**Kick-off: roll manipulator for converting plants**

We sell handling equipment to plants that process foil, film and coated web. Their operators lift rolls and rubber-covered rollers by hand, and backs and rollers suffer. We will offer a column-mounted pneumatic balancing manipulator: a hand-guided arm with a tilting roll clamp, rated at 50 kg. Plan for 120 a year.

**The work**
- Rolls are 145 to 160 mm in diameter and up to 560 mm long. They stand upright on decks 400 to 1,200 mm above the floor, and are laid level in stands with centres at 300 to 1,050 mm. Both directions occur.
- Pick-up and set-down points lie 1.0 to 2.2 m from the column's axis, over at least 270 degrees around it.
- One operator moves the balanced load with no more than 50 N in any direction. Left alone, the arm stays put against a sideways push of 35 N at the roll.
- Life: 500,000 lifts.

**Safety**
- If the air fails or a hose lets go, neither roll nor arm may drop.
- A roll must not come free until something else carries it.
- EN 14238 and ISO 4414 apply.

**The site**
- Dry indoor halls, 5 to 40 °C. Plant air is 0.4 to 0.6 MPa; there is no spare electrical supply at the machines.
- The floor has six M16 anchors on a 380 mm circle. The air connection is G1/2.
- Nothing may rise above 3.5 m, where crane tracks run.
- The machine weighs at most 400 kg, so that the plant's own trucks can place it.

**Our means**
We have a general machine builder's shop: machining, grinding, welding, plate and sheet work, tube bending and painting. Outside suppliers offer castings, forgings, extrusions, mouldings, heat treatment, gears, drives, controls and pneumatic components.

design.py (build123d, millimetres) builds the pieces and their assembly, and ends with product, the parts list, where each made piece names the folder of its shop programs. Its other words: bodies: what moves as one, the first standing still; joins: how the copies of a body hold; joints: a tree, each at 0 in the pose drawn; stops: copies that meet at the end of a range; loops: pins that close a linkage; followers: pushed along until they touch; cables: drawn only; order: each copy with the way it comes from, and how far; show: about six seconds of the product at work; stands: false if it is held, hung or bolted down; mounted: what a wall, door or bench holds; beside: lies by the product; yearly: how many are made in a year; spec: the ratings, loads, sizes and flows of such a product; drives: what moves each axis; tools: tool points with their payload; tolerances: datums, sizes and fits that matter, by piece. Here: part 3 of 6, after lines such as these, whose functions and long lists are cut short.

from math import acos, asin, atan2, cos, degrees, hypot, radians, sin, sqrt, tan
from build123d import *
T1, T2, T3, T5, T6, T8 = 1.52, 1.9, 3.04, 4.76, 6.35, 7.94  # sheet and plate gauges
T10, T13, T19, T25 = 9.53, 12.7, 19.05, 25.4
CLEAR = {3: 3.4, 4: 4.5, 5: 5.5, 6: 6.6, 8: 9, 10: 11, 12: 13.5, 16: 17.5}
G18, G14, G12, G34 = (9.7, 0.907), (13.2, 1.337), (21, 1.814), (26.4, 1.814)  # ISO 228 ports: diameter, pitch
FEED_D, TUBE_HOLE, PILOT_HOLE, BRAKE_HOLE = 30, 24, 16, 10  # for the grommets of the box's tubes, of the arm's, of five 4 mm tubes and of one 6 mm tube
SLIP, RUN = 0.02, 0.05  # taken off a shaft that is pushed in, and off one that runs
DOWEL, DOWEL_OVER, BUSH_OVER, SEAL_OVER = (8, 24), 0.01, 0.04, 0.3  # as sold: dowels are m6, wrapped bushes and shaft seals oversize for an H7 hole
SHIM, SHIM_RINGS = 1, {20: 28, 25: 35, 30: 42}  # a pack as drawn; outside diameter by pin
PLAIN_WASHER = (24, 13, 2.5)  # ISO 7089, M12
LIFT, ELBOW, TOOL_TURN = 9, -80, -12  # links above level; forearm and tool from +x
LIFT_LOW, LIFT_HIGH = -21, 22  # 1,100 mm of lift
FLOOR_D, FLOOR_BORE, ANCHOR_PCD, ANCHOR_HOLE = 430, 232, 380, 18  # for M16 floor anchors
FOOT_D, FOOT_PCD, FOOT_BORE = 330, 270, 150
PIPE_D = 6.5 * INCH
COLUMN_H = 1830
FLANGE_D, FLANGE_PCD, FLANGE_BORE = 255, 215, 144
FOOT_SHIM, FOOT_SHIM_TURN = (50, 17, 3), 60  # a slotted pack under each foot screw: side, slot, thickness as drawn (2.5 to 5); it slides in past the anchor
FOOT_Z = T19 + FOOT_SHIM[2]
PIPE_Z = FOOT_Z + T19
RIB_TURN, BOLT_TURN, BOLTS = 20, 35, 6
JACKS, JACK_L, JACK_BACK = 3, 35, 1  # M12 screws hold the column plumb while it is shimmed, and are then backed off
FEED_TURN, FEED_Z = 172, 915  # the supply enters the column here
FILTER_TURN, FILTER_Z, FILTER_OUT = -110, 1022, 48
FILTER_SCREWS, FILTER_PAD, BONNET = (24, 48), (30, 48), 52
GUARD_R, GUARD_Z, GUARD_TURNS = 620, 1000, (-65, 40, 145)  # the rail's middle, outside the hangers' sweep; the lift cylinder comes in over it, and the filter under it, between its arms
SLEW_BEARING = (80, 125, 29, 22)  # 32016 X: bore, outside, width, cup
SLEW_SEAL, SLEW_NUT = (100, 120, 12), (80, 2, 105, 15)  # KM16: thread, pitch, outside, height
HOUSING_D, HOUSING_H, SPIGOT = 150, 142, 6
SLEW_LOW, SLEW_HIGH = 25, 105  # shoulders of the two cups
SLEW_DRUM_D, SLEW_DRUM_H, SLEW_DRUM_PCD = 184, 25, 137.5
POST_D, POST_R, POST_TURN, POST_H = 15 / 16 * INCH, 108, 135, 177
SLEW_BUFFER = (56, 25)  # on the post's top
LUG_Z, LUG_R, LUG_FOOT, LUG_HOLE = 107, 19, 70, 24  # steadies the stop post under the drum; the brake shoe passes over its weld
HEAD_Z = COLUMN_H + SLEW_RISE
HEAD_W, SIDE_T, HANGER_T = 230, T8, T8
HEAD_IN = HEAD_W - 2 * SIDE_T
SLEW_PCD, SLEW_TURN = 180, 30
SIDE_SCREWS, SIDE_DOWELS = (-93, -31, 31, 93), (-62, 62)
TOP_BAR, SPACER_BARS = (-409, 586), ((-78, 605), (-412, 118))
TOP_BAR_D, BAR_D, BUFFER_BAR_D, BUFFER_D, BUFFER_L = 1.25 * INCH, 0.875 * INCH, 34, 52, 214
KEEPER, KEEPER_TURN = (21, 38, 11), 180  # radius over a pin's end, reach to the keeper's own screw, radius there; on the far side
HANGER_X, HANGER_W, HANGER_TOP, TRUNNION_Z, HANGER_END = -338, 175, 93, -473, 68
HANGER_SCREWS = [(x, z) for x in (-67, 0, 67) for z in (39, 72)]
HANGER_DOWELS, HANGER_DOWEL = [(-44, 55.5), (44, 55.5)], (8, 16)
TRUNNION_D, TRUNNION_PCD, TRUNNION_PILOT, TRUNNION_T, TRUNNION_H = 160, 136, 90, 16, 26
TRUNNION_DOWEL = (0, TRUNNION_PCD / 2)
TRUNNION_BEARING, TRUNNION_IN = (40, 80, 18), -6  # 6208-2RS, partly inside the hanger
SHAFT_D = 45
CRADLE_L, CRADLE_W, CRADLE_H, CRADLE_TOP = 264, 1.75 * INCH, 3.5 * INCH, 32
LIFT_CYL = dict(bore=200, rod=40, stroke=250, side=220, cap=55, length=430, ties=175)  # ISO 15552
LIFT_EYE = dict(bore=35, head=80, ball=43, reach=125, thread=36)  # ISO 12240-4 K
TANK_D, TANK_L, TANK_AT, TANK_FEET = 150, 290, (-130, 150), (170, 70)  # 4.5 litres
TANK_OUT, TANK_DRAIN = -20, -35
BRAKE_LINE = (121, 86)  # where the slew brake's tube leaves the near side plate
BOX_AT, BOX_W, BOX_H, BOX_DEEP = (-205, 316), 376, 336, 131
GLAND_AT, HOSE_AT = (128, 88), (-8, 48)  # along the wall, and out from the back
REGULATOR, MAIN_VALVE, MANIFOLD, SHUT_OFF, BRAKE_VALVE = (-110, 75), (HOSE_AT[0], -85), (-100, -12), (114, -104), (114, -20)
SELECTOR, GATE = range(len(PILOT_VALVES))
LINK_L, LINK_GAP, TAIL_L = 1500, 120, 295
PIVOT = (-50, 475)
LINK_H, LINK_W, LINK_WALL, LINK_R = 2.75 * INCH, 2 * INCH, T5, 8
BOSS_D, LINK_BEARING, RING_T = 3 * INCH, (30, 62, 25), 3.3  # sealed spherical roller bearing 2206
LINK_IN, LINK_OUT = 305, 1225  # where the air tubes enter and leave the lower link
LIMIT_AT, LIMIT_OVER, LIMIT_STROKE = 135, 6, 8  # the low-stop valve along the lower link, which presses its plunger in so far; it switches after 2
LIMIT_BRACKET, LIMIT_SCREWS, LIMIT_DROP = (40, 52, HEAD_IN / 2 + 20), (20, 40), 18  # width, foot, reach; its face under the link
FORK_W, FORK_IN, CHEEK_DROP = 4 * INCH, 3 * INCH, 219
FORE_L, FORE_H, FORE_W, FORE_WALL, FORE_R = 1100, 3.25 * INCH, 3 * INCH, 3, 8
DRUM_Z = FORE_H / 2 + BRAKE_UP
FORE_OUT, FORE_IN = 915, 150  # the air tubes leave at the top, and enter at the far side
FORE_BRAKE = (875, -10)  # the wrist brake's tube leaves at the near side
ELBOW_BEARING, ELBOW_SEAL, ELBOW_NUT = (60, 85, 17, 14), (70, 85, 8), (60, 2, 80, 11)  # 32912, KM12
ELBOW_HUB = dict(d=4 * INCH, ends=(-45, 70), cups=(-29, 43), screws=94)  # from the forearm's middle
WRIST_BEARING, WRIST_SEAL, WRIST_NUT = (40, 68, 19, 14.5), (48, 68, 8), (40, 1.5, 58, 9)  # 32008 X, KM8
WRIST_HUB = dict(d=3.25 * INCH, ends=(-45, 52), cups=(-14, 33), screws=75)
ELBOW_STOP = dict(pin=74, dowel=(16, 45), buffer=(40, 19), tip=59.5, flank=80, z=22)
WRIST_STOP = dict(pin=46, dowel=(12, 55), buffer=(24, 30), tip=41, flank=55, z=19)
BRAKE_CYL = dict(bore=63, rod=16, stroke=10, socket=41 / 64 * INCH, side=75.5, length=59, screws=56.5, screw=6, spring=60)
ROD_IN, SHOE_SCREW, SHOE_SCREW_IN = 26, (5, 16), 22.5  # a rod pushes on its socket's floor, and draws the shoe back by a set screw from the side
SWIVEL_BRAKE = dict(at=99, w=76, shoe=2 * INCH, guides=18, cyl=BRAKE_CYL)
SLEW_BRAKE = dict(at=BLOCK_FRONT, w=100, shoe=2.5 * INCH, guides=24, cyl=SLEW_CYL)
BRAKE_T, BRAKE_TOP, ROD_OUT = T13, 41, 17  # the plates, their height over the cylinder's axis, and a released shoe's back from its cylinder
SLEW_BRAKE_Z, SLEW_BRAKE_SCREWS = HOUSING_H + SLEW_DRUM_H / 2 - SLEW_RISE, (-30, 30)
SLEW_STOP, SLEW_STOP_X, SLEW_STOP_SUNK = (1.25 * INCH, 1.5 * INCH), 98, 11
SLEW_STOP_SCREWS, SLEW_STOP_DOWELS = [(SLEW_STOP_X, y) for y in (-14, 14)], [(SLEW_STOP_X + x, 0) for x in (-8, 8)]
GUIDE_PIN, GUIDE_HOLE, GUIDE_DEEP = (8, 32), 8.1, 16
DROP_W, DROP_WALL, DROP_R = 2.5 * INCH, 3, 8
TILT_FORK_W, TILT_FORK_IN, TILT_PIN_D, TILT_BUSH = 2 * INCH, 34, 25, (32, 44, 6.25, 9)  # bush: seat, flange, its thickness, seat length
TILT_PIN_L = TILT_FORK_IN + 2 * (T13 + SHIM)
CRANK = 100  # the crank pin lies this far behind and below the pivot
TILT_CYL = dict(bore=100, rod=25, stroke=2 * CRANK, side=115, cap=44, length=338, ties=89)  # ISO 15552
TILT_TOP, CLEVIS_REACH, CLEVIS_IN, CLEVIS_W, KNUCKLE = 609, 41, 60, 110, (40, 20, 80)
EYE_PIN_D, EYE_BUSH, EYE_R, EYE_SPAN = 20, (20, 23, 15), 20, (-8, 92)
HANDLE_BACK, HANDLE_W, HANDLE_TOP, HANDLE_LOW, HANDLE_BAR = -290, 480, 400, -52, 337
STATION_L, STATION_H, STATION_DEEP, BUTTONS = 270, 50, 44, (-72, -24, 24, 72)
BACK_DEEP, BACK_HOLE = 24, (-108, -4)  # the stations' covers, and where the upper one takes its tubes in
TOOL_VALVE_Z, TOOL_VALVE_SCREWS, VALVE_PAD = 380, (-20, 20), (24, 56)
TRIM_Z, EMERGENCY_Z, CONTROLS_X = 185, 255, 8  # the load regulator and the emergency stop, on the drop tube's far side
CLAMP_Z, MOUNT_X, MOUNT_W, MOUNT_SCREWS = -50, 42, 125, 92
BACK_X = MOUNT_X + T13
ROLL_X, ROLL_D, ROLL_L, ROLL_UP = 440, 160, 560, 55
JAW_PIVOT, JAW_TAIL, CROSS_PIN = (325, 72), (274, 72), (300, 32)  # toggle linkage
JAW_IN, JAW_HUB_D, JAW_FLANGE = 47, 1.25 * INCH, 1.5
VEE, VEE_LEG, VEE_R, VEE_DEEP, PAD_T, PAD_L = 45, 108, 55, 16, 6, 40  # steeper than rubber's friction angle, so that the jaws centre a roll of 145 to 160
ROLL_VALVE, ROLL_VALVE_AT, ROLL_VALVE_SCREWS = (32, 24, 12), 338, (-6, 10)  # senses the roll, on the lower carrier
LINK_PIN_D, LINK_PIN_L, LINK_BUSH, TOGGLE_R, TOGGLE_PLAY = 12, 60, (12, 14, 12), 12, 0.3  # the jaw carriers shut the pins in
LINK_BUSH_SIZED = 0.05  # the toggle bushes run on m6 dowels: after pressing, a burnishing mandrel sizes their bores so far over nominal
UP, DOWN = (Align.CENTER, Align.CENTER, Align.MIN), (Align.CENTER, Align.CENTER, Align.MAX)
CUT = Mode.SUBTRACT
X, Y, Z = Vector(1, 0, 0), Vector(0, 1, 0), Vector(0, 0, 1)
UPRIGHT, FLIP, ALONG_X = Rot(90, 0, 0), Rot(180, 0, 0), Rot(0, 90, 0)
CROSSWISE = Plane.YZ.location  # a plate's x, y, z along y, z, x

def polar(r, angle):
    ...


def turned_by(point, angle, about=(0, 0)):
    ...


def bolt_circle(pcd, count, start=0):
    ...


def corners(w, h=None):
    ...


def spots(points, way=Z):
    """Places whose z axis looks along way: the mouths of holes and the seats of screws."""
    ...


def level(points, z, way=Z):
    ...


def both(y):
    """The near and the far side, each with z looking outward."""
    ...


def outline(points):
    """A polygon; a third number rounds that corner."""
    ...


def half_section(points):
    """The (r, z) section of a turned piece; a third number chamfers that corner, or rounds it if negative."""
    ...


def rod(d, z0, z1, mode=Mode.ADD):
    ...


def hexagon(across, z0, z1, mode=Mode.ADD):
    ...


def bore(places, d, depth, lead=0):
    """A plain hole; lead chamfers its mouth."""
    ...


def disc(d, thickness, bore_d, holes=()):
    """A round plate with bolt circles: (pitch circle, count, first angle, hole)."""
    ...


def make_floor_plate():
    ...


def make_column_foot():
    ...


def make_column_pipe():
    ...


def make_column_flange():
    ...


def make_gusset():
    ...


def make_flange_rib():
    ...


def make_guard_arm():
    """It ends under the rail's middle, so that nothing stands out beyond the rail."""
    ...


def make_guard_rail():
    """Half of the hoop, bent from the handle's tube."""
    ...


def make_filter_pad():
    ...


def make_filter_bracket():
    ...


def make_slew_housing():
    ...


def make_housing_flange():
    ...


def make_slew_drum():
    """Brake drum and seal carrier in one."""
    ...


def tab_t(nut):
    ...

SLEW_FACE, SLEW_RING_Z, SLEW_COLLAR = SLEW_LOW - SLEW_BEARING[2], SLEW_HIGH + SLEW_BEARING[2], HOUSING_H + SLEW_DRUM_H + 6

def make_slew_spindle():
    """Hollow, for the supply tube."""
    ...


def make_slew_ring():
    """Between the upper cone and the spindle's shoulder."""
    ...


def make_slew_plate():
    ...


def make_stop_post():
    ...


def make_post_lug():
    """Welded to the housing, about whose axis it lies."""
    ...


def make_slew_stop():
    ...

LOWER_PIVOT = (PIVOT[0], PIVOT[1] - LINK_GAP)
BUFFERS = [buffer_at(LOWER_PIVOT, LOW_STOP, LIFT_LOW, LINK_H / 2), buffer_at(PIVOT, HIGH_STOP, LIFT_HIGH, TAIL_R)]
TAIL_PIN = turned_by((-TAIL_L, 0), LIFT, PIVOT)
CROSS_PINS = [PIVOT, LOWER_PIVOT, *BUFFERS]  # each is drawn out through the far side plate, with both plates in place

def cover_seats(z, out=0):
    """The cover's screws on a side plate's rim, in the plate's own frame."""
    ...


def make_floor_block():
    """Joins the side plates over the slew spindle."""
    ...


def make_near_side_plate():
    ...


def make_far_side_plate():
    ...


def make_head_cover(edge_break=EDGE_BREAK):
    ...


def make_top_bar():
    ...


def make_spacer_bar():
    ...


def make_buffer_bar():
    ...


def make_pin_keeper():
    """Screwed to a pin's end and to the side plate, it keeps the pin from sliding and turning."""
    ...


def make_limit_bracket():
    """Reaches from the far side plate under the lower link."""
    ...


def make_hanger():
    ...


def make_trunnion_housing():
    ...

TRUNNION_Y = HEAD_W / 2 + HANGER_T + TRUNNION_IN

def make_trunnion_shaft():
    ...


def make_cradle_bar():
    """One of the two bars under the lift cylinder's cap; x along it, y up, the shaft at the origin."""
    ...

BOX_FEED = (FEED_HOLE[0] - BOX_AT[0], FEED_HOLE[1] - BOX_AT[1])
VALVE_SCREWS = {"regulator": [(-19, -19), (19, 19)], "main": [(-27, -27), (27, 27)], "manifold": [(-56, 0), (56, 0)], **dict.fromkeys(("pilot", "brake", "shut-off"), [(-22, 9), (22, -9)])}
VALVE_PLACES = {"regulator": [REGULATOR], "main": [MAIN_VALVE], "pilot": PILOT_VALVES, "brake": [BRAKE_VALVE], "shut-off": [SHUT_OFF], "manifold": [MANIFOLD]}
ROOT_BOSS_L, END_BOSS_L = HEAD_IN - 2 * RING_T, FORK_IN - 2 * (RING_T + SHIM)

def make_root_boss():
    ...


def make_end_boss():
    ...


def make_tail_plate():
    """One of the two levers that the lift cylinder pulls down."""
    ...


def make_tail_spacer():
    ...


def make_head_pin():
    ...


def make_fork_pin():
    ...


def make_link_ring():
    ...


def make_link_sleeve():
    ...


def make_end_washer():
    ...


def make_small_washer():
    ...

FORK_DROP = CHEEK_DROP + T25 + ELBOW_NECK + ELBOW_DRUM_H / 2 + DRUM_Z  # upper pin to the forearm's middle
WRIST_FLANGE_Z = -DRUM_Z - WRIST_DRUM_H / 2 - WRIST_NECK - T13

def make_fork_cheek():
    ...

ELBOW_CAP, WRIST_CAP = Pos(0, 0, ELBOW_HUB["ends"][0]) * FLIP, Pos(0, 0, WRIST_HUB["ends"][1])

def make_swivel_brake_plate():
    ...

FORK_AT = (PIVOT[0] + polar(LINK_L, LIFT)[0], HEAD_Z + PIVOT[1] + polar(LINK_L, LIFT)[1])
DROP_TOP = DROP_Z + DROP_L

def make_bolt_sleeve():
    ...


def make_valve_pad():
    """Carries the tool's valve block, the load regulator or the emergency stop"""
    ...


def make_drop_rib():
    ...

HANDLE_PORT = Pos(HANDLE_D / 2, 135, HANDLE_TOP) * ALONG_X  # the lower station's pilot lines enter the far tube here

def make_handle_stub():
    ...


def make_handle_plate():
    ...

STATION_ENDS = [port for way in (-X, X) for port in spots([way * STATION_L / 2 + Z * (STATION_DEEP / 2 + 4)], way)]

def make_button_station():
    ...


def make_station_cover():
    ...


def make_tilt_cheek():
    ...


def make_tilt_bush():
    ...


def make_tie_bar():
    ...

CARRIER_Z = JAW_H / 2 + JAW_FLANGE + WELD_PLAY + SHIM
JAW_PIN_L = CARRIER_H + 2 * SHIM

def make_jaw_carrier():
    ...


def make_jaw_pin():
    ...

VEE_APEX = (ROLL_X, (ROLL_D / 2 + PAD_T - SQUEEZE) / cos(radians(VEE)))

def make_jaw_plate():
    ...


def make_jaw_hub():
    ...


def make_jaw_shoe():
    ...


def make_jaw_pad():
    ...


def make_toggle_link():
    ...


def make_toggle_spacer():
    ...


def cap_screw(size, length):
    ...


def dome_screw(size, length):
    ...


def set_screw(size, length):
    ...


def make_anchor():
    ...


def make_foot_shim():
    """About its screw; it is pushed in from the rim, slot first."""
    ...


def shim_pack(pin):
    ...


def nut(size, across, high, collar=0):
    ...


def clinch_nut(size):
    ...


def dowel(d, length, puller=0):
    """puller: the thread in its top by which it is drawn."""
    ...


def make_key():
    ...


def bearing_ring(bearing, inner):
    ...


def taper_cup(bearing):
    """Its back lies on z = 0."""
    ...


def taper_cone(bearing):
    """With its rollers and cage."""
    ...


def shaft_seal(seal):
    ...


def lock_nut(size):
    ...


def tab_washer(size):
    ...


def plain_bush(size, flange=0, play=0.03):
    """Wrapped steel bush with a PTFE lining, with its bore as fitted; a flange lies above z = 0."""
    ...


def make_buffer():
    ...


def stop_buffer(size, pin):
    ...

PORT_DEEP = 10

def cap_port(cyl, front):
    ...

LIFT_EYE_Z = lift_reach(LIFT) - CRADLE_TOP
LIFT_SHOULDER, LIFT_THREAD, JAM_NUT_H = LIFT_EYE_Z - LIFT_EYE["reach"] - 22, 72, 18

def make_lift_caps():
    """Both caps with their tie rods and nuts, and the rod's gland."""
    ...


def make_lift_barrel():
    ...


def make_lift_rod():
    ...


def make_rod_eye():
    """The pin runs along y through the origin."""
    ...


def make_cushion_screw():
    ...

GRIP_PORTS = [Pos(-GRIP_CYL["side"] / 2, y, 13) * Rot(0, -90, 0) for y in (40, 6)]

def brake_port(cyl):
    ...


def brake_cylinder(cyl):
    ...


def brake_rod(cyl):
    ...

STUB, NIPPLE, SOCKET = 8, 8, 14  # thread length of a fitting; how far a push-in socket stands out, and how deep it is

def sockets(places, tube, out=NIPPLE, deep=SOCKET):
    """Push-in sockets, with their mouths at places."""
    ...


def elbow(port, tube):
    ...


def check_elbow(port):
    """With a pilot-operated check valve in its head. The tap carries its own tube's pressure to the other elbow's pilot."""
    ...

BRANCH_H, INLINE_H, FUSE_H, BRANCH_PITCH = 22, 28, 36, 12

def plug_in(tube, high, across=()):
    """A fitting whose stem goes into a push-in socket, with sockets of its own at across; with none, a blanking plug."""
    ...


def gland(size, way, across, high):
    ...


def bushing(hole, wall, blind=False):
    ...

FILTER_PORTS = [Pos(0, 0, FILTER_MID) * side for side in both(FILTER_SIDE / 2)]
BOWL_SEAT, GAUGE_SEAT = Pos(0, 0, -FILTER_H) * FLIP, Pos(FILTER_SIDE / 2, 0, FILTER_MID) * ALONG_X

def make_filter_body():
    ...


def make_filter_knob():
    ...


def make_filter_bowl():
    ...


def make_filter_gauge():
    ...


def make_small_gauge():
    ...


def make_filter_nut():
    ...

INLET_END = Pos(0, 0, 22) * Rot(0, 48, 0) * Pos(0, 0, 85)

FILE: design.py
def make_inlet_valve():
    with BuildPart() as part:
        rod(G12[0], -STUB, 0)
        hexagon(24, 0, 7)
        rod(20, 7, 33)
        with Locations(INLET_END):
            Cylinder(9, 85, align=DOWN)
        with Locations(INLET_END * Pos(0, 0, -30)):
            Box(32, 28, 44)
        with Locations(INLET_END * Pos(16, 0, -30) * ALONG_X):
            Box(36, 10, 12, align=UP)
        bore([INLET_END], 10, 85)
        rod(10, -STUB, 24, CUT)
    return part.part


TANK_FOOT_Y = TANK_D / 2 + 12
TANK_SEATS = spots([(x, TANK_FOOT_Y, z) for x, z in corners(*TANK_FEET)], Y)
TANK_PORTS = [Pos(TANK_L / 2, 0, 0) * ALONG_X, Pos(TANK_OUT, 0, TANK_D / 2 + 2), Pos(TANK_DRAIN, 0, -TANK_D / 2 - 2) * FLIP]


def make_reservoir():
    r, half = TANK_D / 2, TANK_L / 2 - 4
    with BuildPart() as part:
        revolve(outline([(-half, 0), (half, 0), (half, r, 28), (-half, r, 28)]), Axis.X)
        with Locations(*[(x * TANK_FEET[0] / 2, TANK_FOOT_Y, 0) for x in (-1, 1)]):
            Box(24, 40, TANK_FEET[1] + 22, align=(Align.CENTER, Align.MAX, Align.CENTER))
        revolve(outline([(3 - half, 0), (half - 3, 0), (half - 3, r - 3, 25), (3 - half, r - 3, 25)]), Axis.X, mode=CUT)
        with Locations(*TANK_PORTS):
            Cylinder(15, 12, align=DOWN)
        bore(TANK_PORTS, G12[0], 12)
        bore(TANK_SEATS, 8, 16)
    return part.part


def make_drain_cock():
    """Under the reservoir, where a hand reaches it through the head's open floor."""
    with BuildPart() as part:
        rod(G12[0], -STUB, 0)
        hexagon(24, 0, 8)
        rod(16, 8, 34)
        with Locations((0, 0, 34)):
            Box(8, 40, 14, align=UP)
        rod(6, -STUB, 24, CUT)
        bore([Pos(8, 0, 20) * ALONG_X], 5, 8)
    return part.part


CHECK_L, BLOCKING_L, BLOCKING_W, BURST_L, HOSE_TAIL_L = 34, 34, 41, 40, 115
LIFT_TUBE, LIFT_WAY = 16, 15  # the tube between main regulator and hose tail, and the least bore from there to the cylinder
CHECK_TAP = Pos(0, -13.5 - NIPPLE, 15) * UPRIGHT
# The valves that see the cylinder's pressure are screwed into the blocking valve's tappings, so that no tube carries it
TAPPINGS = {name: Rot(0, 0, turn) * Pos(BLOCKING_W / 2, 0, 15) * ALONG_X * Rot(0, 0, spin) for name, turn, spin in (("match", 0, -90), ("sensing", 90, 180), ("bleed", 180, 180))}
BLOCKING_PILOT = Pos(0, -BLOCKING_W / 2, 15) * UPRIGHT
RELAY_W, RELAY_L, BLEED_ORIFICE = 24, 46, 1.5
RELAY_PORTS = spots([(RELAY_W / 2, 0, z) for z in (14, 26, 38)], X)
MATCH_IN, MATCH_OUT, MATCH_BALANCE = range(3)
SENSING_ABOVE, SENSING_IN, SENSING_BELOW = range(3)
RELAY_END = Pos(0, 0, RELAY_L)
HOSE_OUTLET = Pos(24, 0, 24) * ALONG_X


def make_check_valve():
    """The tapping lies on the plant's side of its seat."""
    with BuildPart() as part:
        rod(G12[0], -STUB - 2, 0)
        hexagon(27, 0, CHECK_L)
        bore([Pos(0, 0, CHECK_L)], G12[0], PORT_DEEP + 2)
        rod(10, -STUB - 2, CHECK_L, CUT)
        sockets([CHECK_TAP], 4)
    return part.part


def make_blocking_valve():
    with BuildPart() as part:
        rod(G34[0], -STUB - 2, 0)
        with BuildSketch():
            RectangleRounded(BLOCKING_W, BLOCKING_W, 2)
        extrude(amount=BLOCKING_L)
        bore([Pos(0, 0, BLOCKING_L)], G34[0], PORT_DEEP + 2)
        rod(LIFT_WAY + 3, -STUB - 2, BLOCKING_L, CUT)
        bore(list(TAPPINGS.values()), G18[0], PORT_DEEP)
        bore(list(TAPPINGS.values()), 4, BLOCKING_W / 2)
        bore([BLOCKING_PILOT], 4, STUB + 1)
    return part.part


def relay_body(ports):
    rod(G18[0], -STUB, 0)
    hexagon(17, 0, 6)
    with BuildSketch(Plane.XY.offset(6)) as sketch:
        RectangleRounded(RELAY_W, RELAY_W, 2)
    extrude(sketch.sketch, RELAY_L - 6)
    bore(ports, 4, STUB)


def make_match_valve():
    with BuildPart() as part:
        relay_body(RELAY_PORTS)
        rod(3, -STUB, 10, CUT)
    return part.part


def make_sensing_valve():
    with BuildPart() as part:
        relay_body(RELAY_PORTS)
        bore([RELAY_END], G18[0], PORT_DEEP)
        rod(3, -STUB, RELAY_L, CUT)
    return part.part


def make_bleed_valve():
    """Its knob opens it by hand, and stays where it is turned."""
    with BuildPart() as part:
        relay_body(RELAY_PORTS[1:2])
        revolve(half_section([(0, RELAY_L), (5, RELAY_L), (5, RELAY_L + 6), (12, RELAY_L + 6, 1), (12, RELAY_L + 20, 2), (0, RELAY_L + 20)]), Axis.Z)
        rod(BLEED_ORIFICE, -STUB, 16, CUT)
        bore(spots([(0, RELAY_W / 2, 16)], Y), 4, RELAY_W / 2 + 1)
    return part.part


LIMIT_BODY, LIMIT_NECK, PLUNGER_D, PLUNGER_COLLAR = (24, 24, 36), 12, 8, (11, 3)  # the neck's M16 x 1.5 thread stands on z = 0
LIMIT_PORTS = [Pos(0, 0, -20) * side for side in both(LIMIT_BODY[1] / 2)]
PLUNGER_TIP = T3 + LIMIT_DROP + LIMIT_OVER


def make_limit_valve():
    with BuildPart() as part:
        Box(*LIMIT_BODY, align=DOWN)
        rod(16, 0, LIMIT_NECK)
        rod(PLUNGER_D + 0.1, 0, LIMIT_NECK, CUT)
        rod(PLUNGER_COLLAR[0] + 0.1, -PLUNGER_COLLAR[1] - LIMIT_STROKE, 0, CUT)
        bore(LIMIT_PORTS, 4, STUB)
    return part.part


def make_limit_plunger():
    r, (collar, thick) = PLUNGER_D / 2, PLUNGER_COLLAR
    with BuildPart() as part:
        revolve(half_section([(0, -thick), (collar / 2, -thick), (collar / 2, 0), (r, 0), (r, PLUNGER_TIP, -3), (0, PLUNGER_TIP)]), Axis.Z)
    return part.part


def make_hose_elbow():
    reach, high = HOSE_OUTLET.position.X, HOSE_OUTLET.position.Z
    with BuildPart() as part:
        rod(G34[0], -STUB, 0)
        hexagon(30, 0, 6)
        rod(28, 6, high + 15)
        with Locations(HOSE_OUTLET):
            Cylinder(13, reach, align=DOWN)
        bore([HOSE_OUTLET], G12[0], PORT_DEEP)
        bore([HOSE_OUTLET], LIFT_WAY + 1, reach)
        rod(LIFT_WAY + 3, -STUB, high + 9, CUT)
    return part.part


def make_burst_valve():
    """Shuts when the cylinder blows out faster than a hand can lower the arm; the hose is crimped into its end."""
    with BuildPart() as part:
        rod(G12[0], -STUB, 0)
        hexagon(24, 0, 14)
        rod(27, 14, BURST_L)
        rod(LIFT_WAY, -STUB, BURST_L, CUT)
    return part.part


def make_relief_valve():
    with BuildPart() as part:
        rod(G12[0], -STUB, 0)
        hexagon(27, 0, 12)
        rod(24, 12, 55)
        rod(12, -STUB, 24, CUT)
        bore([Pos(12, 0, 19) * ALONG_X], 8, 24)
    return part.part


def make_inlet_plug():
    """The plant's air line plugs in here."""
    with BuildPart() as part:
        rod(24, 0, 40)
        rod(12, 40, 62)
        rod(10, 0, 16, CUT)
        rod(7, 0, 62, CUT)
    return part.part


def make_silencer():
    with BuildPart() as part:
        rod(G34[0], -STUB - 2, 0)
        hexagon(30, 0, 5)
        rod(22, 5, 6)
    return part.part


HOSE_TAIL_IN = 16


def make_hose_tail():
    with BuildPart() as part:
        rod(G34[0], -HOSE_TAIL_IN, 0)
        hexagon(30, 0, 10)
        rod(21, 10, HOSE_TAIL_L)
        hexagon(27, 32, 52)
        rod(27, 62, HOSE_TAIL_L)
        rod(LIFT_WAY, -HOSE_TAIL_IN, HOSE_TAIL_L, CUT)
        bore([Pos(0, 0, -HOSE_TAIL_IN) * FLIP], LIFT_TUBE, SOCKET + 6)
    return part.part


VALVE_BODY = {"regulator": (50, 50, 40), "main": (70, 70, 55), "manifold": (124, 28, 25), **dict.fromkeys(("pilot", "brake", "shut-off"), (92, 28, 25))}
VALVE_PORTS = {"regulator": [(0, -32, 4), (0, 32, 4)], "main": [(-24, 43, 10), (8, 41, 4)], "pilot": [(x, 0, 4) for x in (-37, -7, 7, 37)],
               "brake": [(-37, 0, 6), (-7, 0, 6), (7, 0, 6), (37, 0, 4)], "shut-off": [(-37, 0, 8), (-9, 0, 8), (9, 0, 8), (37, 0, 4), (9, 20, 4)],
               "manifold": [(x, 0, d) for x, d in ((-38, 10), (-16, 10), (4, 4), (22, 6), (40, 8))]}  # x, y, tube
OPEN_AT_REST, SHUT_AT_REST, OUTLET, PILOT = range(4)  # the ports of a 3/2 valve; an inlet without a tube or a plug is its exhaust
OUTLET_TAP = 4  # of the supply valve
MAIN_INLET, MAIN_PILOT = range(2)
TO_LIFT, FROM_TANK, TO_HOLD, TO_BRAKES, TO_SUPPLY = range(5)  # the manifold's ports
MAIN_OUTLET = Pos(0, -VALVE_BODY["main"][1] / 2 - SOCKET, HOSE_AT[1] - T2 - T6) * UPRIGHT  # in line with the hose tail
RELIEF_PORT = Pos(-VALVE_BODY["main"][0] / 2, 0, VALVE_BODY["main"][2] / 2) * Rot(0, -90, 0)


def valve(kind):
    w, h, high = VALVE_BODY[kind]
    with BuildPart() as part:
        with BuildSketch():
            RectangleRounded(w, h, 3)
        extrude(amount=high)
        if kind == "regulator":
            revolve(half_section([(0, high), (20, high), (14, high + 28), (6, high + 28), (6, high + 36), (17, high + 36), (17, high + 54, 3), (0, high + 54)]), Axis.Z)
        if kind == "main":
            revolve(half_section([(0, high), (30, high), (30, high + 22, 10), (0, high + 22)]), Axis.Z)
            sockets([MAIN_OUTLET], LIFT_TUBE, SOCKET, SOCKET + 6)
            bore([RELIEF_PORT], G12[0], PORT_DEEP + 2)
        for x, y, tube in VALVE_PORTS[kind]:
            with Locations((x, y, high + NIPPLE)):
                Cylinder(tube / 2 + 3.5 + 2 * (abs(y) > 0), 24, align=DOWN)
            bore([Pos(x, y, high + NIPPLE)], tube, SOCKET)
        bore(level(VALVE_SCREWS[kind], high), CLEAR[5], high)
    return part.part


TOOL_VALVE, TOOL_VALVE_ASIDE = (104, 60, 35), 37  # most of it lies behind the drop tube
TOP, BOTTOM, END = TOOL_VALVE[1] / 2, -TOOL_VALVE[1] / 2, TOOL_VALVE_ASIDE + TOOL_VALVE[0] / 2
SIGNALS = {"control": 52, "run": 94, "load": 136, "trim": 180, "hold": 224, "unload": 266, "permit": 308}  # the arm's 4 mm tubes, by their angle round the 8 mm supply; the brake's lies at 0
BUNDLE_END, BUNDLE_TWIST = (22, 17.5), 206  # where the arm's tubes enter the block, and how they have turned on their way
TOOL_VALVE_PORTS = {name: (spots([at], way)[0], tube) for name, at, way, tube in (
    ("supply", (BUNDLE_END[0], TOP, BUNDLE_END[1]), Y, 8),
    *[(name, (x, TOP, z), Y, 4) for name, turn in SIGNALS.items() for x, z in [turned_by((10, 0), BUNDLE_TWIST + turn, BUNDLE_END)]],
    ("grip", (30, BOTTOM, 10), -Y, 8), ("release", (30, BOTTOM, 26), -Y, 8), ("upright", (60, BOTTOM, 10), -Y, 8), ("lying", (76, BOTTOM, 10), -Y, 8),
    ("closed", (64, BOTTOM, 28), -Y, 4), ("roll held", (72, BOTTOM, 28), -Y, 4), ("jaws empty", (80, BOTTOM, 28), -Y, 4),
    ("trim air", (45, BOTTOM, 5), -Y, 4), ("trim set", (45, BOTTOM, 14), -Y, 4),
    *[(f"upper {k}", (4 + x, BOTTOM, 18 + z), -Y, 4) for k, (x, z) in enumerate(bolt_circle(18, 5))],
    *[(f"lower {k}", (END, y, 18 + z), X, 4) for k, (y, z) in enumerate(bolt_circle(18, 5)) if k], ("stop air", (END, -22, 8), X, 4))}

def make_tool_valves():
    with BuildPart() as part:
        with Locations((TOOL_VALVE_ASIDE, 0, 0)):
            Box(*TOOL_VALVE, align=UP)
        bore(level([(0, y) for y in TOOL_VALVE_SCREWS], TOOL_VALVE[2]), CLEAR[5], TOOL_VALVE[2])
        for place, tube in TOOL_VALVE_PORTS.values():
            bore([place], tube, 6)
    return part.part


TRIM_BODY, EMERGENCY_BODY, EMERGENCY_FOOT = (35, 54, TOOL_VALVE[2]), (36, 30, 62), 6
TRIM_PORTS, TRIM_GAUGE = spots([(TRIM_BODY[0] / 2, y, 18) for y in (8, -8)], X), spots([(-TRIM_BODY[0] / 2, 0, 18)], -X)[0]
EMERGENCY_PORTS, EMERGENCY_HEAD = spots([(EMERGENCY_BODY[0] / 2, 0, z) for z in (36, 50)], X), spots([(-EMERGENCY_BODY[0] / 2, 0, 46)], -X)[0]


def make_load_regulator():
    high = TRIM_BODY[2]
    with BuildPart() as part:
        with BuildSketch():
            RectangleRounded(*TRIM_BODY[:2], 3)
        extrude(amount=high)
        revolve(half_section([(0, high), (13, high), (11, high + 14), (4, high + 14), (4, high + 18), (14, high + 18), (14, high + 34, 2), (0, high + 34)]), Axis.Z)
        bore(level([(0, y) for y in TOOL_VALVE_SCREWS], high), CLEAR[5], high)
        bore(TRIM_PORTS, 4, STUB)
        bore([TRIM_GAUGE], G18[0], PORT_DEEP)
    return part.part


def make_emergency_valve():
    with BuildPart() as part:
        Box(*EMERGENCY_BODY, align=UP)
        Box(EMERGENCY_BODY[0], TRIM_BODY[1], EMERGENCY_FOOT, align=UP)
        bore(level([(0, y) for y in TOOL_VALVE_SCREWS], EMERGENCY_FOOT), CLEAR[5], EMERGENCY_FOOT)
        bore([EMERGENCY_HEAD], 22, 14)
        bore(EMERGENCY_PORTS, 4, STUB)
    return part.part


BUTTON_VALVE = (30, 30, 34)
BUTTON_PORTS = [*(spots([way * BUTTON_VALVE[0] / 2 + Z * (STATION_DEEP / 2 + 4 - T3)], way)[0] for way in (-X, X)), Pos(0, 0, BUTTON_VALVE[2])]  # the supply runs through; the outlet


def make_button_valve():
    with BuildPart() as part:
        Box(*BUTTON_VALVE, align=UP)
        rod(22, 0, 14, CUT)
        bore(BUTTON_PORTS, 4, 8)
    return part.part


def make_button():
    with BuildPart() as part:
        revolve(half_section([(0, -14), (11, -14), (11, 0), (15, 0), (15, 8), (20, 8), (20, 14), (15, 18), (0, 20)]), Axis.Z)
    return part.part


ROLL_VALVE_PORTS = spots([(-ROLL_VALVE[0] / 2, y, ROLL_VALVE[2] / 2) for y in (0, 7, -7)], -X)
ROLL_VALVE_FEET = level([(x, 0) for x in ROLL_VALVE_SCREWS], 0, -Z)


def make_roll_valve():
    with BuildPart() as part:
        Box(*ROLL_VALVE, align=UP)
        with Locations(Pos(0, 0, ROLL_VALVE[2] / 2) * ALONG_X):
            Cylinder(3.5, ROLL_X - ROLL_D / 2 - ROLL_VALVE_AT, align=UP)
        bore(ROLL_VALVE_PORTS, 4, 7)
        bore(ROLL_VALVE_FEET, 4, 9)
    return part.part


def make_roll():
    with BuildPart() as part:
        Cylinder(ROLL_D / 2, ROLL_L)
        chamfer(part.edges().filter_by(GeomType.CIRCLE), 2)
    return part.part


SLEW = Pos(0, 0, COLUMN_H)
FILTER = Rot(0, 0, FILTER_TURN) * Pos(PIPE_D / 2 + T10, 0, FILTER_Z)
FILTER_AXIS = FILTER * Pos(FILTER_OUT, 0, 0)
COLUMN_GLAND = Rot(0, 0, FEED_TURN) * Pos(PIPE_D / 2, 0, FEED_Z) * ALONG_X
HEAD = Pos(0, 0, HEAD_Z)
UPPER, LOWER = (HEAD * Pos(x, 0, z) * Rot(0, -LIFT, 0) for x, z in (PIVOT, LOWER_PIVOT))
TAIL = UPPER * Pos(-TAIL_L, 0, 0)
TRUNNION = HEAD * Pos(HANGER_X, 0, TRUNNION_Z)
CRADLE = TRUNNION * Rot(0, degrees(atan2(TAIL_PIN[0] - HANGER_X, TAIL_PIN[1] - TRUNNION_Z)), 0)
LIFTER = CRADLE * Pos(0, 0, CRADLE_TOP)
TANK = HEAD * Pos(TANK_AT[0], HEAD_IN / 2 - TANK_FOOT_Y, TANK_AT[1])
BOX = HEAD * Pos(BOX_AT[0], -HEAD_W / 2, BOX_AT[1]) * UPRIGHT
PANEL_FACE = BOX * Pos(0, 0, T2 + T6)
MAIN = PANEL_FACE * Pos(*MAIN_VALVE, 0)
KEEPERS = [HEAD * Pos(x, 0, z) * both(HEAD_W / 2)[1] * Rot(0, 0, -KEEPER_TURN) for x, z in CROSS_PINS]
LIMIT_FACE = HEAD * Pos(LOWER_PIVOT[0], 0, LOWER_PIVOT[1]) * Rot(0, -LIFT_LOW, 0) * Pos(LIMIT_AT, 0, -LINK_H / 2 - LIMIT_DROP)
LIMIT, LIMIT_FOOT = LIMIT_FACE * Pos(0, 0, -T3), LIMIT_FACE * Pos(0, HEAD_IN / 2, 0) * Rot(0, 0, -90) * FLIP
FORK = Pos(FORK_AT[0], 0, FORK_AT[1])
FORK_PINS = [FORK, FORK * Pos(0, 0, -LINK_GAP)]
ELBOW_AXIS = FORK * Pos(0, 0, -FORK_DROP)
FOREARM = ELBOW_AXIS * Rot(0, 0, ELBOW)
WRIST_END = FOREARM * Pos(FORE_L, 0, 0)
WRIST = WRIST_END * Rot(0, 0, TOOL_TURN - ELBOW)
TOOL = WRIST * Pos(0, 0, WRIST_FLANGE_Z - T13 - DROP_TOP)
CLAMP = TOOL * Pos(0, 0, CLAMP_Z)
TILT_EYE, CRANK_EYE = TOOL * Pos(-CRANK, 0, TILT_TOP), TOOL * Pos(-CRANK, 0, -CRANK)
TILTER = TILT_EYE * FLIP * Pos(0, 0, CLEVIS_REACH)
GRIPPER = CLAMP * Pos(BACK_X + T13, 0, 0) * CROSSWISE
JAWS = [CLAMP * FLIP, CLAMP]  # near, far
ROLL_SENSOR = CLAMP * Pos(ROLL_VALVE_AT, 0, -CARRIER_Z)
STOP_PINS = [FORK * Pos(-ELBOW_STOP["pin"], 0, -CHEEK_DROP - T25) * FLIP, WRIST * Pos(WRIST_STOP["pin"], 0, WRIST_FLANGE_Z + T13)]  # where each leaves its plate
BRAKES = [(HEAD * Pos(0, 0, SLEW_BRAKE_Z), SLEW_BRAKE), (FOREARM * Pos(0, 0, DRUM_Z), SWIVEL_BRAKE), (WRIST_END * Pos(0, 0, -DRUM_Z) * Rot(0, 180, 0), SWIVEL_BRAKE)]
BRAKE_CYLS = [frame * Pos(b["at"] + BRAKE_T + b["cyl"]["length"], 0, 0) * Rot(0, -90, 0) for frame, b in BRAKES]
STATIONS = [TOOL * Pos(HANDLE_BACK - STATION_DEEP / 2 - 4, 0, z) * CROSSWISE for z in (HANDLE_BAR, HANDLE_LOW)]
TOOL_VALVES = TOOL * Pos(DROP_W / 2 + T6, 0, TOOL_VALVE_Z) * CROSSWISE
TRIM, EMERGENCY = (TOOL * Pos(CONTROLS_X, 0, z) * both(DROP_W / 2 + T6)[1] for z in (TRIM_Z, EMERGENCY_Z))
LINK_ENDS = [(UPPER, ROOT_BOSS_L), (LOWER, ROOT_BOSS_L), (FORK_PINS[0], END_BOSS_L), (FORK_PINS[1], END_BOSS_L)]
JAW_PINS = [jaw * Pos(*JAW_PIVOT, 0) * UPRIGHT for jaw in JAWS]
SMALL_PINS = [(TOOL, TILT_PIN_L), (TILT_EYE, CLEVIS_W), (CRANK_EYE, KNUCKLE[0]), *[(pin, JAW_PIN_L) for pin in JAW_PINS]]

# fittings: each place has z along its thread
SUPPLY_VALVE, SUPPLY_ELBOW = FILTER_AXIS * FILTER_PORTS[0] * Rot(0, 0, -90), FILTER_AXIS * FILTER_PORTS[1] * Rot(0, 0, 90)
INLET_PLUG = Pos(96, 690, 12) * Rot(0, 0, 82) * ALONG_X  # on the floor, outside the guard rail
TANK_ELBOWS = [TANK * TANK_PORTS[0] * Pos(0, 0, CHECK_L) * Rot(0, 0, 120), TANK * TANK_PORTS[1] * Rot(0, 0, -90)]
BLOCKING = LIFTER * cap_port(LIFT_CYL, True)
MATCH, SENSING, BLEED = (BLOCKING * place for place in TAPPINGS.values())
HOSE_ELBOW = BLOCKING * Pos(0, 0, BLOCKING_L) * Rot(0, 0, 180)
BURST_VALVE = HOSE_ELBOW * HOSE_OUTLET
BOX_GLAND = BOX * Pos(BOX_W / 2, *GLAND_AT) * ALONG_X
BRAKE_BUSHING = HEAD * Pos(BRAKE_LINE[0], -HEAD_W / 2, BRAKE_LINE[1]) * UPRIGHT
FEED_BUSHING = PANEL_FACE * Pos(*BOX_FEED, 0)
HANDLE_BUSHINGS = [TOOL * HANDLE_PORT, STATIONS[1] * STATION_ENDS[1] * Pos(0, 0, -T3) * FLIP, STATIONS[0] * Pos(*BACK_HOLE, STATION_DEEP + BACK_DEEP)]
WRIST_BUSHING = FOREARM * Pos(FORE_BRAKE[0], 0, FORE_BRAKE[1]) * both(FORE_W / 2)[0]
HUB_CAPS = [(FOREARM * ELBOW_CAP, ELBOW_HUB), (WRIST_END * WRIST_CAP, WRIST_HUB)]
HOSE_TAIL = BOX * Pos(HOSE_AT[0], -BOX_H / 2, HOSE_AT[1]) * UPRIGHT
LINK_GLAND, LINK_BUSHING = (LOWER * Pos(x, 0, -LINK_H / 2) * FLIP for x in (LINK_IN, LINK_OUT))
FORE_BUSHINGS = [FOREARM * Pos(FORE_IN, 0, 0) * both(FORE_W / 2)[1], FOREARM * Pos(FORE_OUT, 0, FORE_H / 2)]
BRAKE_ELBOWS = [frame * brake_port(b["cyl"]) * Rot(0, 0, turn) for frame, (_, b), turn in zip(BRAKE_CYLS, BRAKES, (0, 90, 180))]  # the elbow's is a tee
TILT_ELBOWS = [TILTER * cap_port(TILT_CYL, front) * Rot(0, 0, 180 * front) for front in (False, True)]
GRIP_ELBOWS = [GRIPPER * port for port in GRIP_PORTS]
BRANCHES = [("regulator", 0, 0), ("main", 0, MAIN_PILOT), ("pilot", GATE, PILOT), ("brake", 0, PILOT)]  # ports that carry two 4 mm tubes
BRAKE_BRANCH, CHECKED, THROTTLED, FUSED = ("brake", 0, OUTLET), ("brake", 0, OPEN_AT_REST), ("pilot", SELECTOR, OUTLET), ("manifold", 0, TO_LIFT)
BRANCH_SOCKETS = (-BRANCH_PITCH / 2, BRANCH_PITCH / 2)


def port(kind, copy, number):
    (x, y), (a, b, _) = VALVE_PLACES[kind][copy], VALVE_PORTS[kind][number]
    return PANEL_FACE * Pos(x + a, y + b, VALVE_BODY[kind][2] + NIPPLE)


def button_port(station, button, number):
    return STATIONS[station] * Pos(BUTTONS[button], 0, T3) * BUTTON_PORTS[number]


def through_head(points, y, sides=(0, 1)):
    """Places on the near and the far face of the head, looking outward."""
    return [HEAD * Pos(x, 0, z) * both(y)[side] for side in sides for x, z in points]


def shim_places(pins, gap, cheek):
    """On each pin the two packs inside the fork, and then the two outside it."""
    return [pin * side for pin in pins for y in (gap / 2 - SHIM, gap / 2 + cheek) for side in both(y)]


def bearing_pair(frame, cups):
    return [frame * Pos(0, 0, cups[0]) * FLIP, frame * Pos(0, 0, cups[1])]


if __name__ == "__main__":
    guard_arm, guard_rail = make_guard_arm(), make_guard_rail()
    gusset, flange_rib, hanger, trunnion_housing, cradle_bar = make_gusset(), make_flange_rib(), make_hanger(), make_trunnion_housing(), make_cradle_bar()
    spacer_bar, buffer_bar, buffer, head_pin, fork_pin, fork_cheek = make_spacer_bar(), make_buffer_bar(), make_buffer(), make_head_pin(), make_fork_pin(), make_fork_cheek()
    root_boss, end_boss, tail_plate, tail_spacer, link_ring, link_sleeve = make_root_boss(), make_end_boss(), make_tail_plate(), make_tail_spacer(), make_link_ring(), make_link_sleeve()
    end_washer, small_washer, key, drop_rib, swivel_brake_plate = make_end_washer(), make_small_washer(), make_key(), make_drop_rib(), make_swivel_brake_plate()
    swivel_cylinder, swivel_rod, bolt_sleeve, lid_nut, station_nut = brake_cylinder(BRAKE_CYL), brake_rod(BRAKE_CYL), make_bolt_sleeve(), clinch_nut(4), clinch_nut(5)
    pin_keeper, station_cover, side_washer = make_pin_keeper(), make_station_cover(), disc(PLAIN_WASHER[0], PLAIN_WASHER[2], PLAIN_WASHER[1])
    branch, throttle, button_plug, brake_bushing = plug_in(4, BRANCH_H, BRANCH_SOCKETS), plug_in(4, INLINE_H, [0]), plug_in(4, 5), bushing(BRAKE_HOLE, SIDE_T)
    anchor, foot_shim, fork_shim, tilt_shim, jaw_shim = make_anchor(), make_foot_shim(), shim_pack(LINK_BEARING[0]), shim_pack(TILT_PIN_D), shim_pack(EYE_PIN_D)
    valve_pad, small_gauge, cushion_screw, shoe_screw = make_valve_pad(), make_small_gauge(), make_cushion_screw(), set_screw(*SHOE_SCREW)
    handle_stub, handle_plate, button_station, button_valve, button = make_handle_stub(), make_handle_plate(), make_button_station(), make_button_valve(), make_button()
    tilt_cheek, tilt_bush, tie_bar, jaw_carrier, jaw_pin = make_tilt_cheek(), make_tilt_bush(), make_tie_bar(), make_jaw_carrier(), make_jaw_pin()
    jaw_plate, jaw_hub, jaw_shoe, jaw_pad, toggle_link, toggle_spacer = make_jaw_plate(), make_jaw_hub(), make_jaw_shoe(), make_jaw_pad(), make_toggle_link(), make_toggle_spacer()
    link_inner, link_outer, trunnion_inner, trunnion_outer = (bearing_ring(size, inner) for size in (LINK_BEARING, TRUNNION_BEARING) for inner in (True, False))
    slew_cup, elbow_cup, wrist_cup = (taper_cup(size) for size in (SLEW_BEARING, ELBOW_BEARING, WRIST_BEARING))
    slew_cone, elbow_cone, wrist_cone = (taper_cone(size) for size in (SLEW_BEARING, ELBOW_BEARING, WRIST_BEARING))
    eye_bush, jaw_bush, toggle_bush = plain_bush(EYE_BUSH), plain_bush(EYE_BUSH, JAW_FLANGE), plain_bush(LINK_BUSH, play=LINK_BUSH_SIZED)
    pilot_valve, tube_bushing, handle_bushing = valve("pilot"), bushing(TUBE_HOLE, LINK_WALL), bushing(PILOT_HOLE, T3)
    supply_elbow, brake_elbow, tilt_elbow, grip_elbow = elbow(G12, 10), elbow(G18, 6), check_elbow(G12), check_elbow(G14)
    long_dowel, hanger_dowel, guide_pin, toggle_pin = dowel(*DOWEL), dowel(*HANGER_DOWEL), dowel(*GUIDE_PIN, puller=5), dowel(LINK_PIN_D, LINK_PIN_L)
    cover_screw, lid_screw, hub_cap_screw, cradle_set_screw = dome_screw(4, 8), dome_screw(4, 6), dome_screw(3, 25), set_screw(10, 35)
    handle_nut, hanger_nut = nut(8, 13, 6.8, 2.4), nut(12, 18, 10.8, 3.6)
    cap = {size: cap_screw(*size) for size in [(4, 16), (5, 12), (5, 30), (5, 40), (5, 45), (5, 60), (5, 70), (6, 12), (6, 16), (6, 30), (6, 70), (8, 12), (8, 20), (8, 25), (8, 75), (8, 90), (10, 20),
                                               (10, 25), (10, 30), (10, 40), (10, 45), (12, 25), (12, 30), (12, 35), (12, 40), (12, 45), (16, 30), (16, 40), (16, 50), (16, 110)]}
    rib_turns = [Rot(0, 0, RIB_TURN + 90 * k) for k in range(4)]
    hanger_screws, hanger_dowels = ([(HANGER_X + x, z) for x, z in points] for points in (HANGER_SCREWS, HANGER_DOWELS))
    trunnion_sides = [TRUNNION * Rot(0, 0, turn) * Pos(0, -HEAD_W / 2 - HANGER_T, 0) * UPRIGHT for turn in (0, 180)]
    side_seats = through_head([(x, T25 / 2) for x in SIDE_SCREWS], HEAD_W / 2)
    pin_ends = [pin * side for pin in FORK_PINS for side in both(FORK_W / 2 + SHIM)] + [TAIL * side for side in both(LINK_W / 2 + T13)]
    small_ends = [pin * side for pin, length in SMALL_PINS for side in both(length / 2)]
    valve_seats = {kind: [PANEL_FACE * Pos(x + a, y + b, VALVE_BODY[kind][2]) for x, y in places for a, b in VALVE_SCREWS[kind]] for kind, places in VALVE_PLACES.items()}
    toggles = [jaw * Pos(*CROSS_PIN, 0) * Rot(0, 0, degrees(atan2(JAW_TAIL[1] - CROSS_PIN[1], JAW_TAIL[0] - CROSS_PIN[0]))) for jaw in JAWS]
    button_places = [station * Pos(x, 0, T3) for station in STATIONS for x in BUTTONS]
    pad_along = VEE_APEX[1] * sin(radians(VEE))

    assembly = Compound(children=[
        Location() * make_floor_plate(),  # Floor plate-1
        *[seat * anchor for seat in level(bolt_circle(ANCHOR_PCD, BOLTS, BOLT_TURN), T19)],  # Anchor
        *[Pos(0, 0, T19) * place * Rot(0, 0, FOOT_SHIM_TURN) * foot_shim for place in PolarLocations(FOOT_PCD / 2, BOLTS, BOLT_TURN)],  # Foot shim
        Pos(0, 0, FOOT_Z) * make_column_foot(),  # Column foot-1
        Pos(0, 0, PIPE_Z) * make_column_pipe(),  # Column pipe-1
        Pos(0, 0, COLUMN_H - T25) * make_column_flange(),  # Column flange-1
        *[turn * Pos(PIPE_D / 2, T10 / 2, PIPE_Z) * UPRIGHT * gusset for turn in rib_turns],  # Gusset
        *[turn * Pos(PIPE_D / 2, -T10 / 2, COLUMN_H - T25) * Rot(-90, 0, 0) * flange_rib for turn in rib_turns],  # Flange rib
        *[Rot(0, 0, turn) * Pos(PIPE_D / 2, T8 / 2, GUARD_Z) * UPRIGHT * guard_arm for turn in GUARD_TURNS],  # Guard arm
        *[Pos(0, 0, GUARD_Z) * Rot(0, 0, turn) * guard_rail for turn in (0, 180)],  # Guard rail
        *[seat * cap[16, 40] for seat in level(bolt_circle(FOOT_PCD, BOLTS, BOLT_TURN), PIPE_Z)],  # Foot screw
        *[seat * cap[12, JACK_L] for seat in level(bolt_circle(FOOT_PCD, JACKS), T19 + JACK_BACK + JACK_L)],  # Jack screw
        FILTER * Pos(-T10, 0, 0) * CROSSWISE * make_filter_pad(),  # Filter pad-1
        FILTER * make_filter_bracket(),  # Filter bracket-1
        *[FILTER * seat * cap[6, 12] for seat in spots([(T3, 0, z) for z in FILTER_SCREWS], X)],  # Filter screw
        FILTER_AXIS * make_filter_body(),  # Filter body-1
        FILTER_AXIS * make_filter_knob(),  # Filter knob-1
        FILTER_AXIS * make_filter_bowl(),  # Filter bowl-1
        FILTER_AXIS * GAUGE_SEAT * make_filter_gauge(),  # Filter gauge-1
        FILTER_AXIS * Pos(0, 0, T3) * make_filter_nut(),  # Filter nut-1
        SUPPLY_VALVE * make_inlet_valve(),  # Inlet valve-1
        *[place * supply_elbow for place in (SUPPLY_ELBOW, *TANK_ELBOWS)],  # Supply elbow
        INLET_PLUG * make_inlet_plug(),  # Inlet plug-1
        COLUMN_GLAND * gland(20, 11, 26, 28),  # Column gland-1

        SLEW * make_slew_housing(),  # Slew housing-1
        SLEW * make_housing_flange(),  # Housing flange-1
        *[SLEW * seat * cap[12, 45] for seat in level(bolt_circle(FLANGE_PCD, BOLTS, BOLT_TURN), T25)],  # Housing screw
        SLEW * Pos(*polar(POST_R, POST_TURN), T25) * make_stop_post(),  # Stop post-1
        SLEW * Pos(*polar(POST_R, POST_TURN), T25 + POST_H - SLEW_BUFFER[1]) * stop_buffer(SLEW_BUFFER, POST_D),  # Slew buffer-1
        SLEW * Pos(0, 0, LUG_Z) * Rot(0, 0, POST_TURN) * make_post_lug(),  # Post lug-1
        *[place * slew_cup for place in bearing_pair(SLEW, (SLEW_LOW, SLEW_HIGH))],  # Slew cup
        *[place * slew_cone for place in bearing_pair(SLEW, (SLEW_LOW, SLEW_HIGH))],  # Slew cone
        SLEW * Pos(0, 0, HOUSING_H) * make_slew_drum(),  # Slew drum-1
        SLEW * Pos(0, 0, HOUSING_H + SLEW_DRUM_H - SLEW_SEAL[2]) * shaft_seal(SLEW_SEAL),  # Slew seal-1
        *[SLEW * seat * cap[6, 30] for seat in level(bolt_circle(SLEW_DRUM_PCD, BOLTS), HOUSING_H + SLEW_DRUM_H - 7)],  # Drum screw
        SLEW * make_slew_spindle(),  # Slew spindle-1
        SLEW * Pos(0, 0, SLEW_RING_Z) * make_slew_ring(),  # Slew ring-1
        SLEW * Pos(0, 0, SLEW_FACE) * FLIP * tab_washer(SLEW_NUT),  # Slew tab washer-1
        SLEW * Pos(0, 0, SLEW_FACE - tab_t(SLEW_NUT)) * FLIP * lock_nut(SLEW_NUT),  # Slew nut-1
        HEAD * Pos(0, 0, -T19) * make_slew_plate(),  # Slew plate-1
        HEAD * Pos(0, 0, -T19) * make_slew_stop(),  # Slew stop-1
        *[HEAD * seat * cap[10, 45] for seat in level(SLEW_STOP_SCREWS, SLEW_STOP_SUNK - T19 - SLEW_STOP[1], -Z)],  # Slew stop screw
        *[HEAD * seat * long_dowel for seat in level(SLEW_STOP_DOWELS, -T19 - DOWEL[1] / 2)],  # Slew stop dowel
        HEAD * make_floor_block(),  # Floor block-1
        *[HEAD * seat * cap[12, 40] for seat in level(bolt_circle(SLEW_PCD, BOLTS, SLEW_TURN), -T19, -Z)],  # Spindle screw

        HEAD * Pos(0, -HEAD_IN / 2, 0) * UPRIGHT * make_near_side_plate(),  # Near side plate-1
        HEAD * Pos(0, HEAD_W / 2, 0) * UPRIGHT * make_far_side_plate(),  # Far side plate-1
        *[seat * side_washer for seat in side_seats],  # Side washer
        *[seat * Pos(0, 0, PLAIN_WASHER[2]) * cap[12, 30] for seat in side_seats],  # Side screw
        *[seat * long_dowel for seat in through_head([(x, T25 / 2) for x in SIDE_DOWELS], HEAD_W / 2 - DOWEL[1])],  # Side dowel
        HEAD * Pos(TOP_BAR[0], 0, TOP_BAR[1]) * UPRIGHT * make_top_bar(),  # Top bar-1
        *[seat * cap[16, 30] for seat in through_head([TOP_BAR], HEAD_W / 2)],  # Top bar screw
        *[HEAD * Pos(x, 0, z) * UPRIGHT * spacer_bar for x, z in SPACER_BARS],  # Spacer bar
        *[HEAD * Pos(x, 0, z) * UPRIGHT * buffer_bar for x, z in BUFFERS],  # Buffer bar

        *[HEAD * Pos(x, BUFFER_L / 2, z) * UPRIGHT * buffer for x, z in BUFFERS],  # Buffer
        *[place * pin_keeper for place in KEEPERS],  # Pin keeper
        *[place * Pos(KEEPER[1], 0, T5) * cap[8, 12] for place in KEEPERS],  # Keeper screw
        *[seat * cap[10, 25] for seat in through_head(SPACER_BARS, HEAD_W / 2)],  # Bar screw
        LIMIT_FOOT * make_limit_bracket(),  # Limit bracket-1
        *[LIMIT_FOOT * seat * cap[6, 12] for seat in spots([(T3, 0, z) for z in LIMIT_SCREWS], X)],  # Limit screw
        LIMIT * make_limit_valve(),  # Limit valve-1
        LIMIT * make_limit_plunger(),  # Limit plunger-1
        LIMIT_FACE * nut(16, 22, 5),  # Limit nut-1
        HEAD * UPRIGHT * make_head_cover(),  # Head cover-1
        *[HEAD * UPRIGHT * seat * cover_screw for z in (-1, 1) for seat in cover_seats(z * (HEAD_W - SIDE_T) / 2, T1)],  # Cover screw
        *[HEAD * Pos(HANGER_X, y, 0) * UPRIGHT * hanger for y in (-HEAD_W / 2, HEAD_W / 2 + HANGER_T)],  # Hanger
        *[seat * cap[12, 35] for seat in through_head(hanger_screws, HEAD_W / 2 + HANGER_T)],  # Hanger screw
        *[seat * FLIP * hanger_nut for seat in through_head(hanger_screws, HEAD_IN / 2)],  # Hanger nut
        *[seat * hanger_dowel for seat in through_head(hanger_dowels, HEAD_W / 2 + HANGER_T - HANGER_DOWEL[1])],  # Hanger dowel
        *[side * trunnion_housing for side in trunnion_sides],  # Trunnion housing
        *[side * seat * cap[8, 25] for side in trunnion_sides for seat in level(bolt_circle(TRUNNION_PCD, 4, 45), TRUNNION_T)],  # Trunnion screw
        *[side * Pos(*TRUNNION_DOWEL, TRUNNION_T - DOWEL[1]) * long_dowel for side in trunnion_sides],  # Trunnion dowel
        *[TRUNNION * side * trunnion_outer for side in both(TRUNNION_Y)],  # Trunnion outer ring
        *[TRUNNION * side * trunnion_inner for side in both(TRUNNION_Y)],  # Trunnion inner ring
        CRADLE * UPRIGHT * make_trunnion_shaft(),  # Trunnion shaft-1
        *[CRADLE * Pos(0, (y * LIFT_CYL["ties"] + CRADLE_W) / 2, 0) * UPRIGHT * cradle_bar for y in (-1, 1)],  # Cradle bar
        *[LIFTER * seat * cap[16, 110] for seat in level(corners(LIFT_CYL["ties"]), -CRADLE_H, -Z)],  # Cradle screw
        *[CRADLE * Pos(0, y * LIFT_CYL["ties"] / 2, -(SHAFT_D - RUN) / 2 - 35) * FLIP * cradle_set_screw for y in (-1, 1)],  # Cradle set screw
        LIFTER * make_lift_caps(),  # Lift cylinder caps-1
        LIFTER * make_lift_barrel(),  # Lift cylinder barrel-1
        LIFTER * make_lift_rod(),  # Lift cylinder rod-1
        LIFTER * Pos(0, 0, LIFT_EYE_Z - LIFT_EYE["reach"] - JAM_NUT_H) * nut(LIFT_EYE["thread"], 55, JAM_NUT_H),  # Lift jam nut-1
        LIFTER * Pos(0, 0, LIFT_EYE_Z) * make_rod_eye(),  # Rod eye-1
        BLOCKING * make_blocking_valve(),  # Blocking valve-1
        MATCH * make_match_valve(),  # Match valve-1
        SENSING * make_sensing_valve(),  # Sensing valve-1
        BLEED * make_bleed_valve(),  # Bleed valve-1
        *[place * small_gauge for place in (SENSING * RELAY_END, TRIM * TRIM_GAUGE)],  # Small gauge
        HOSE_ELBOW * make_hose_elbow(),  # Hose elbow-1
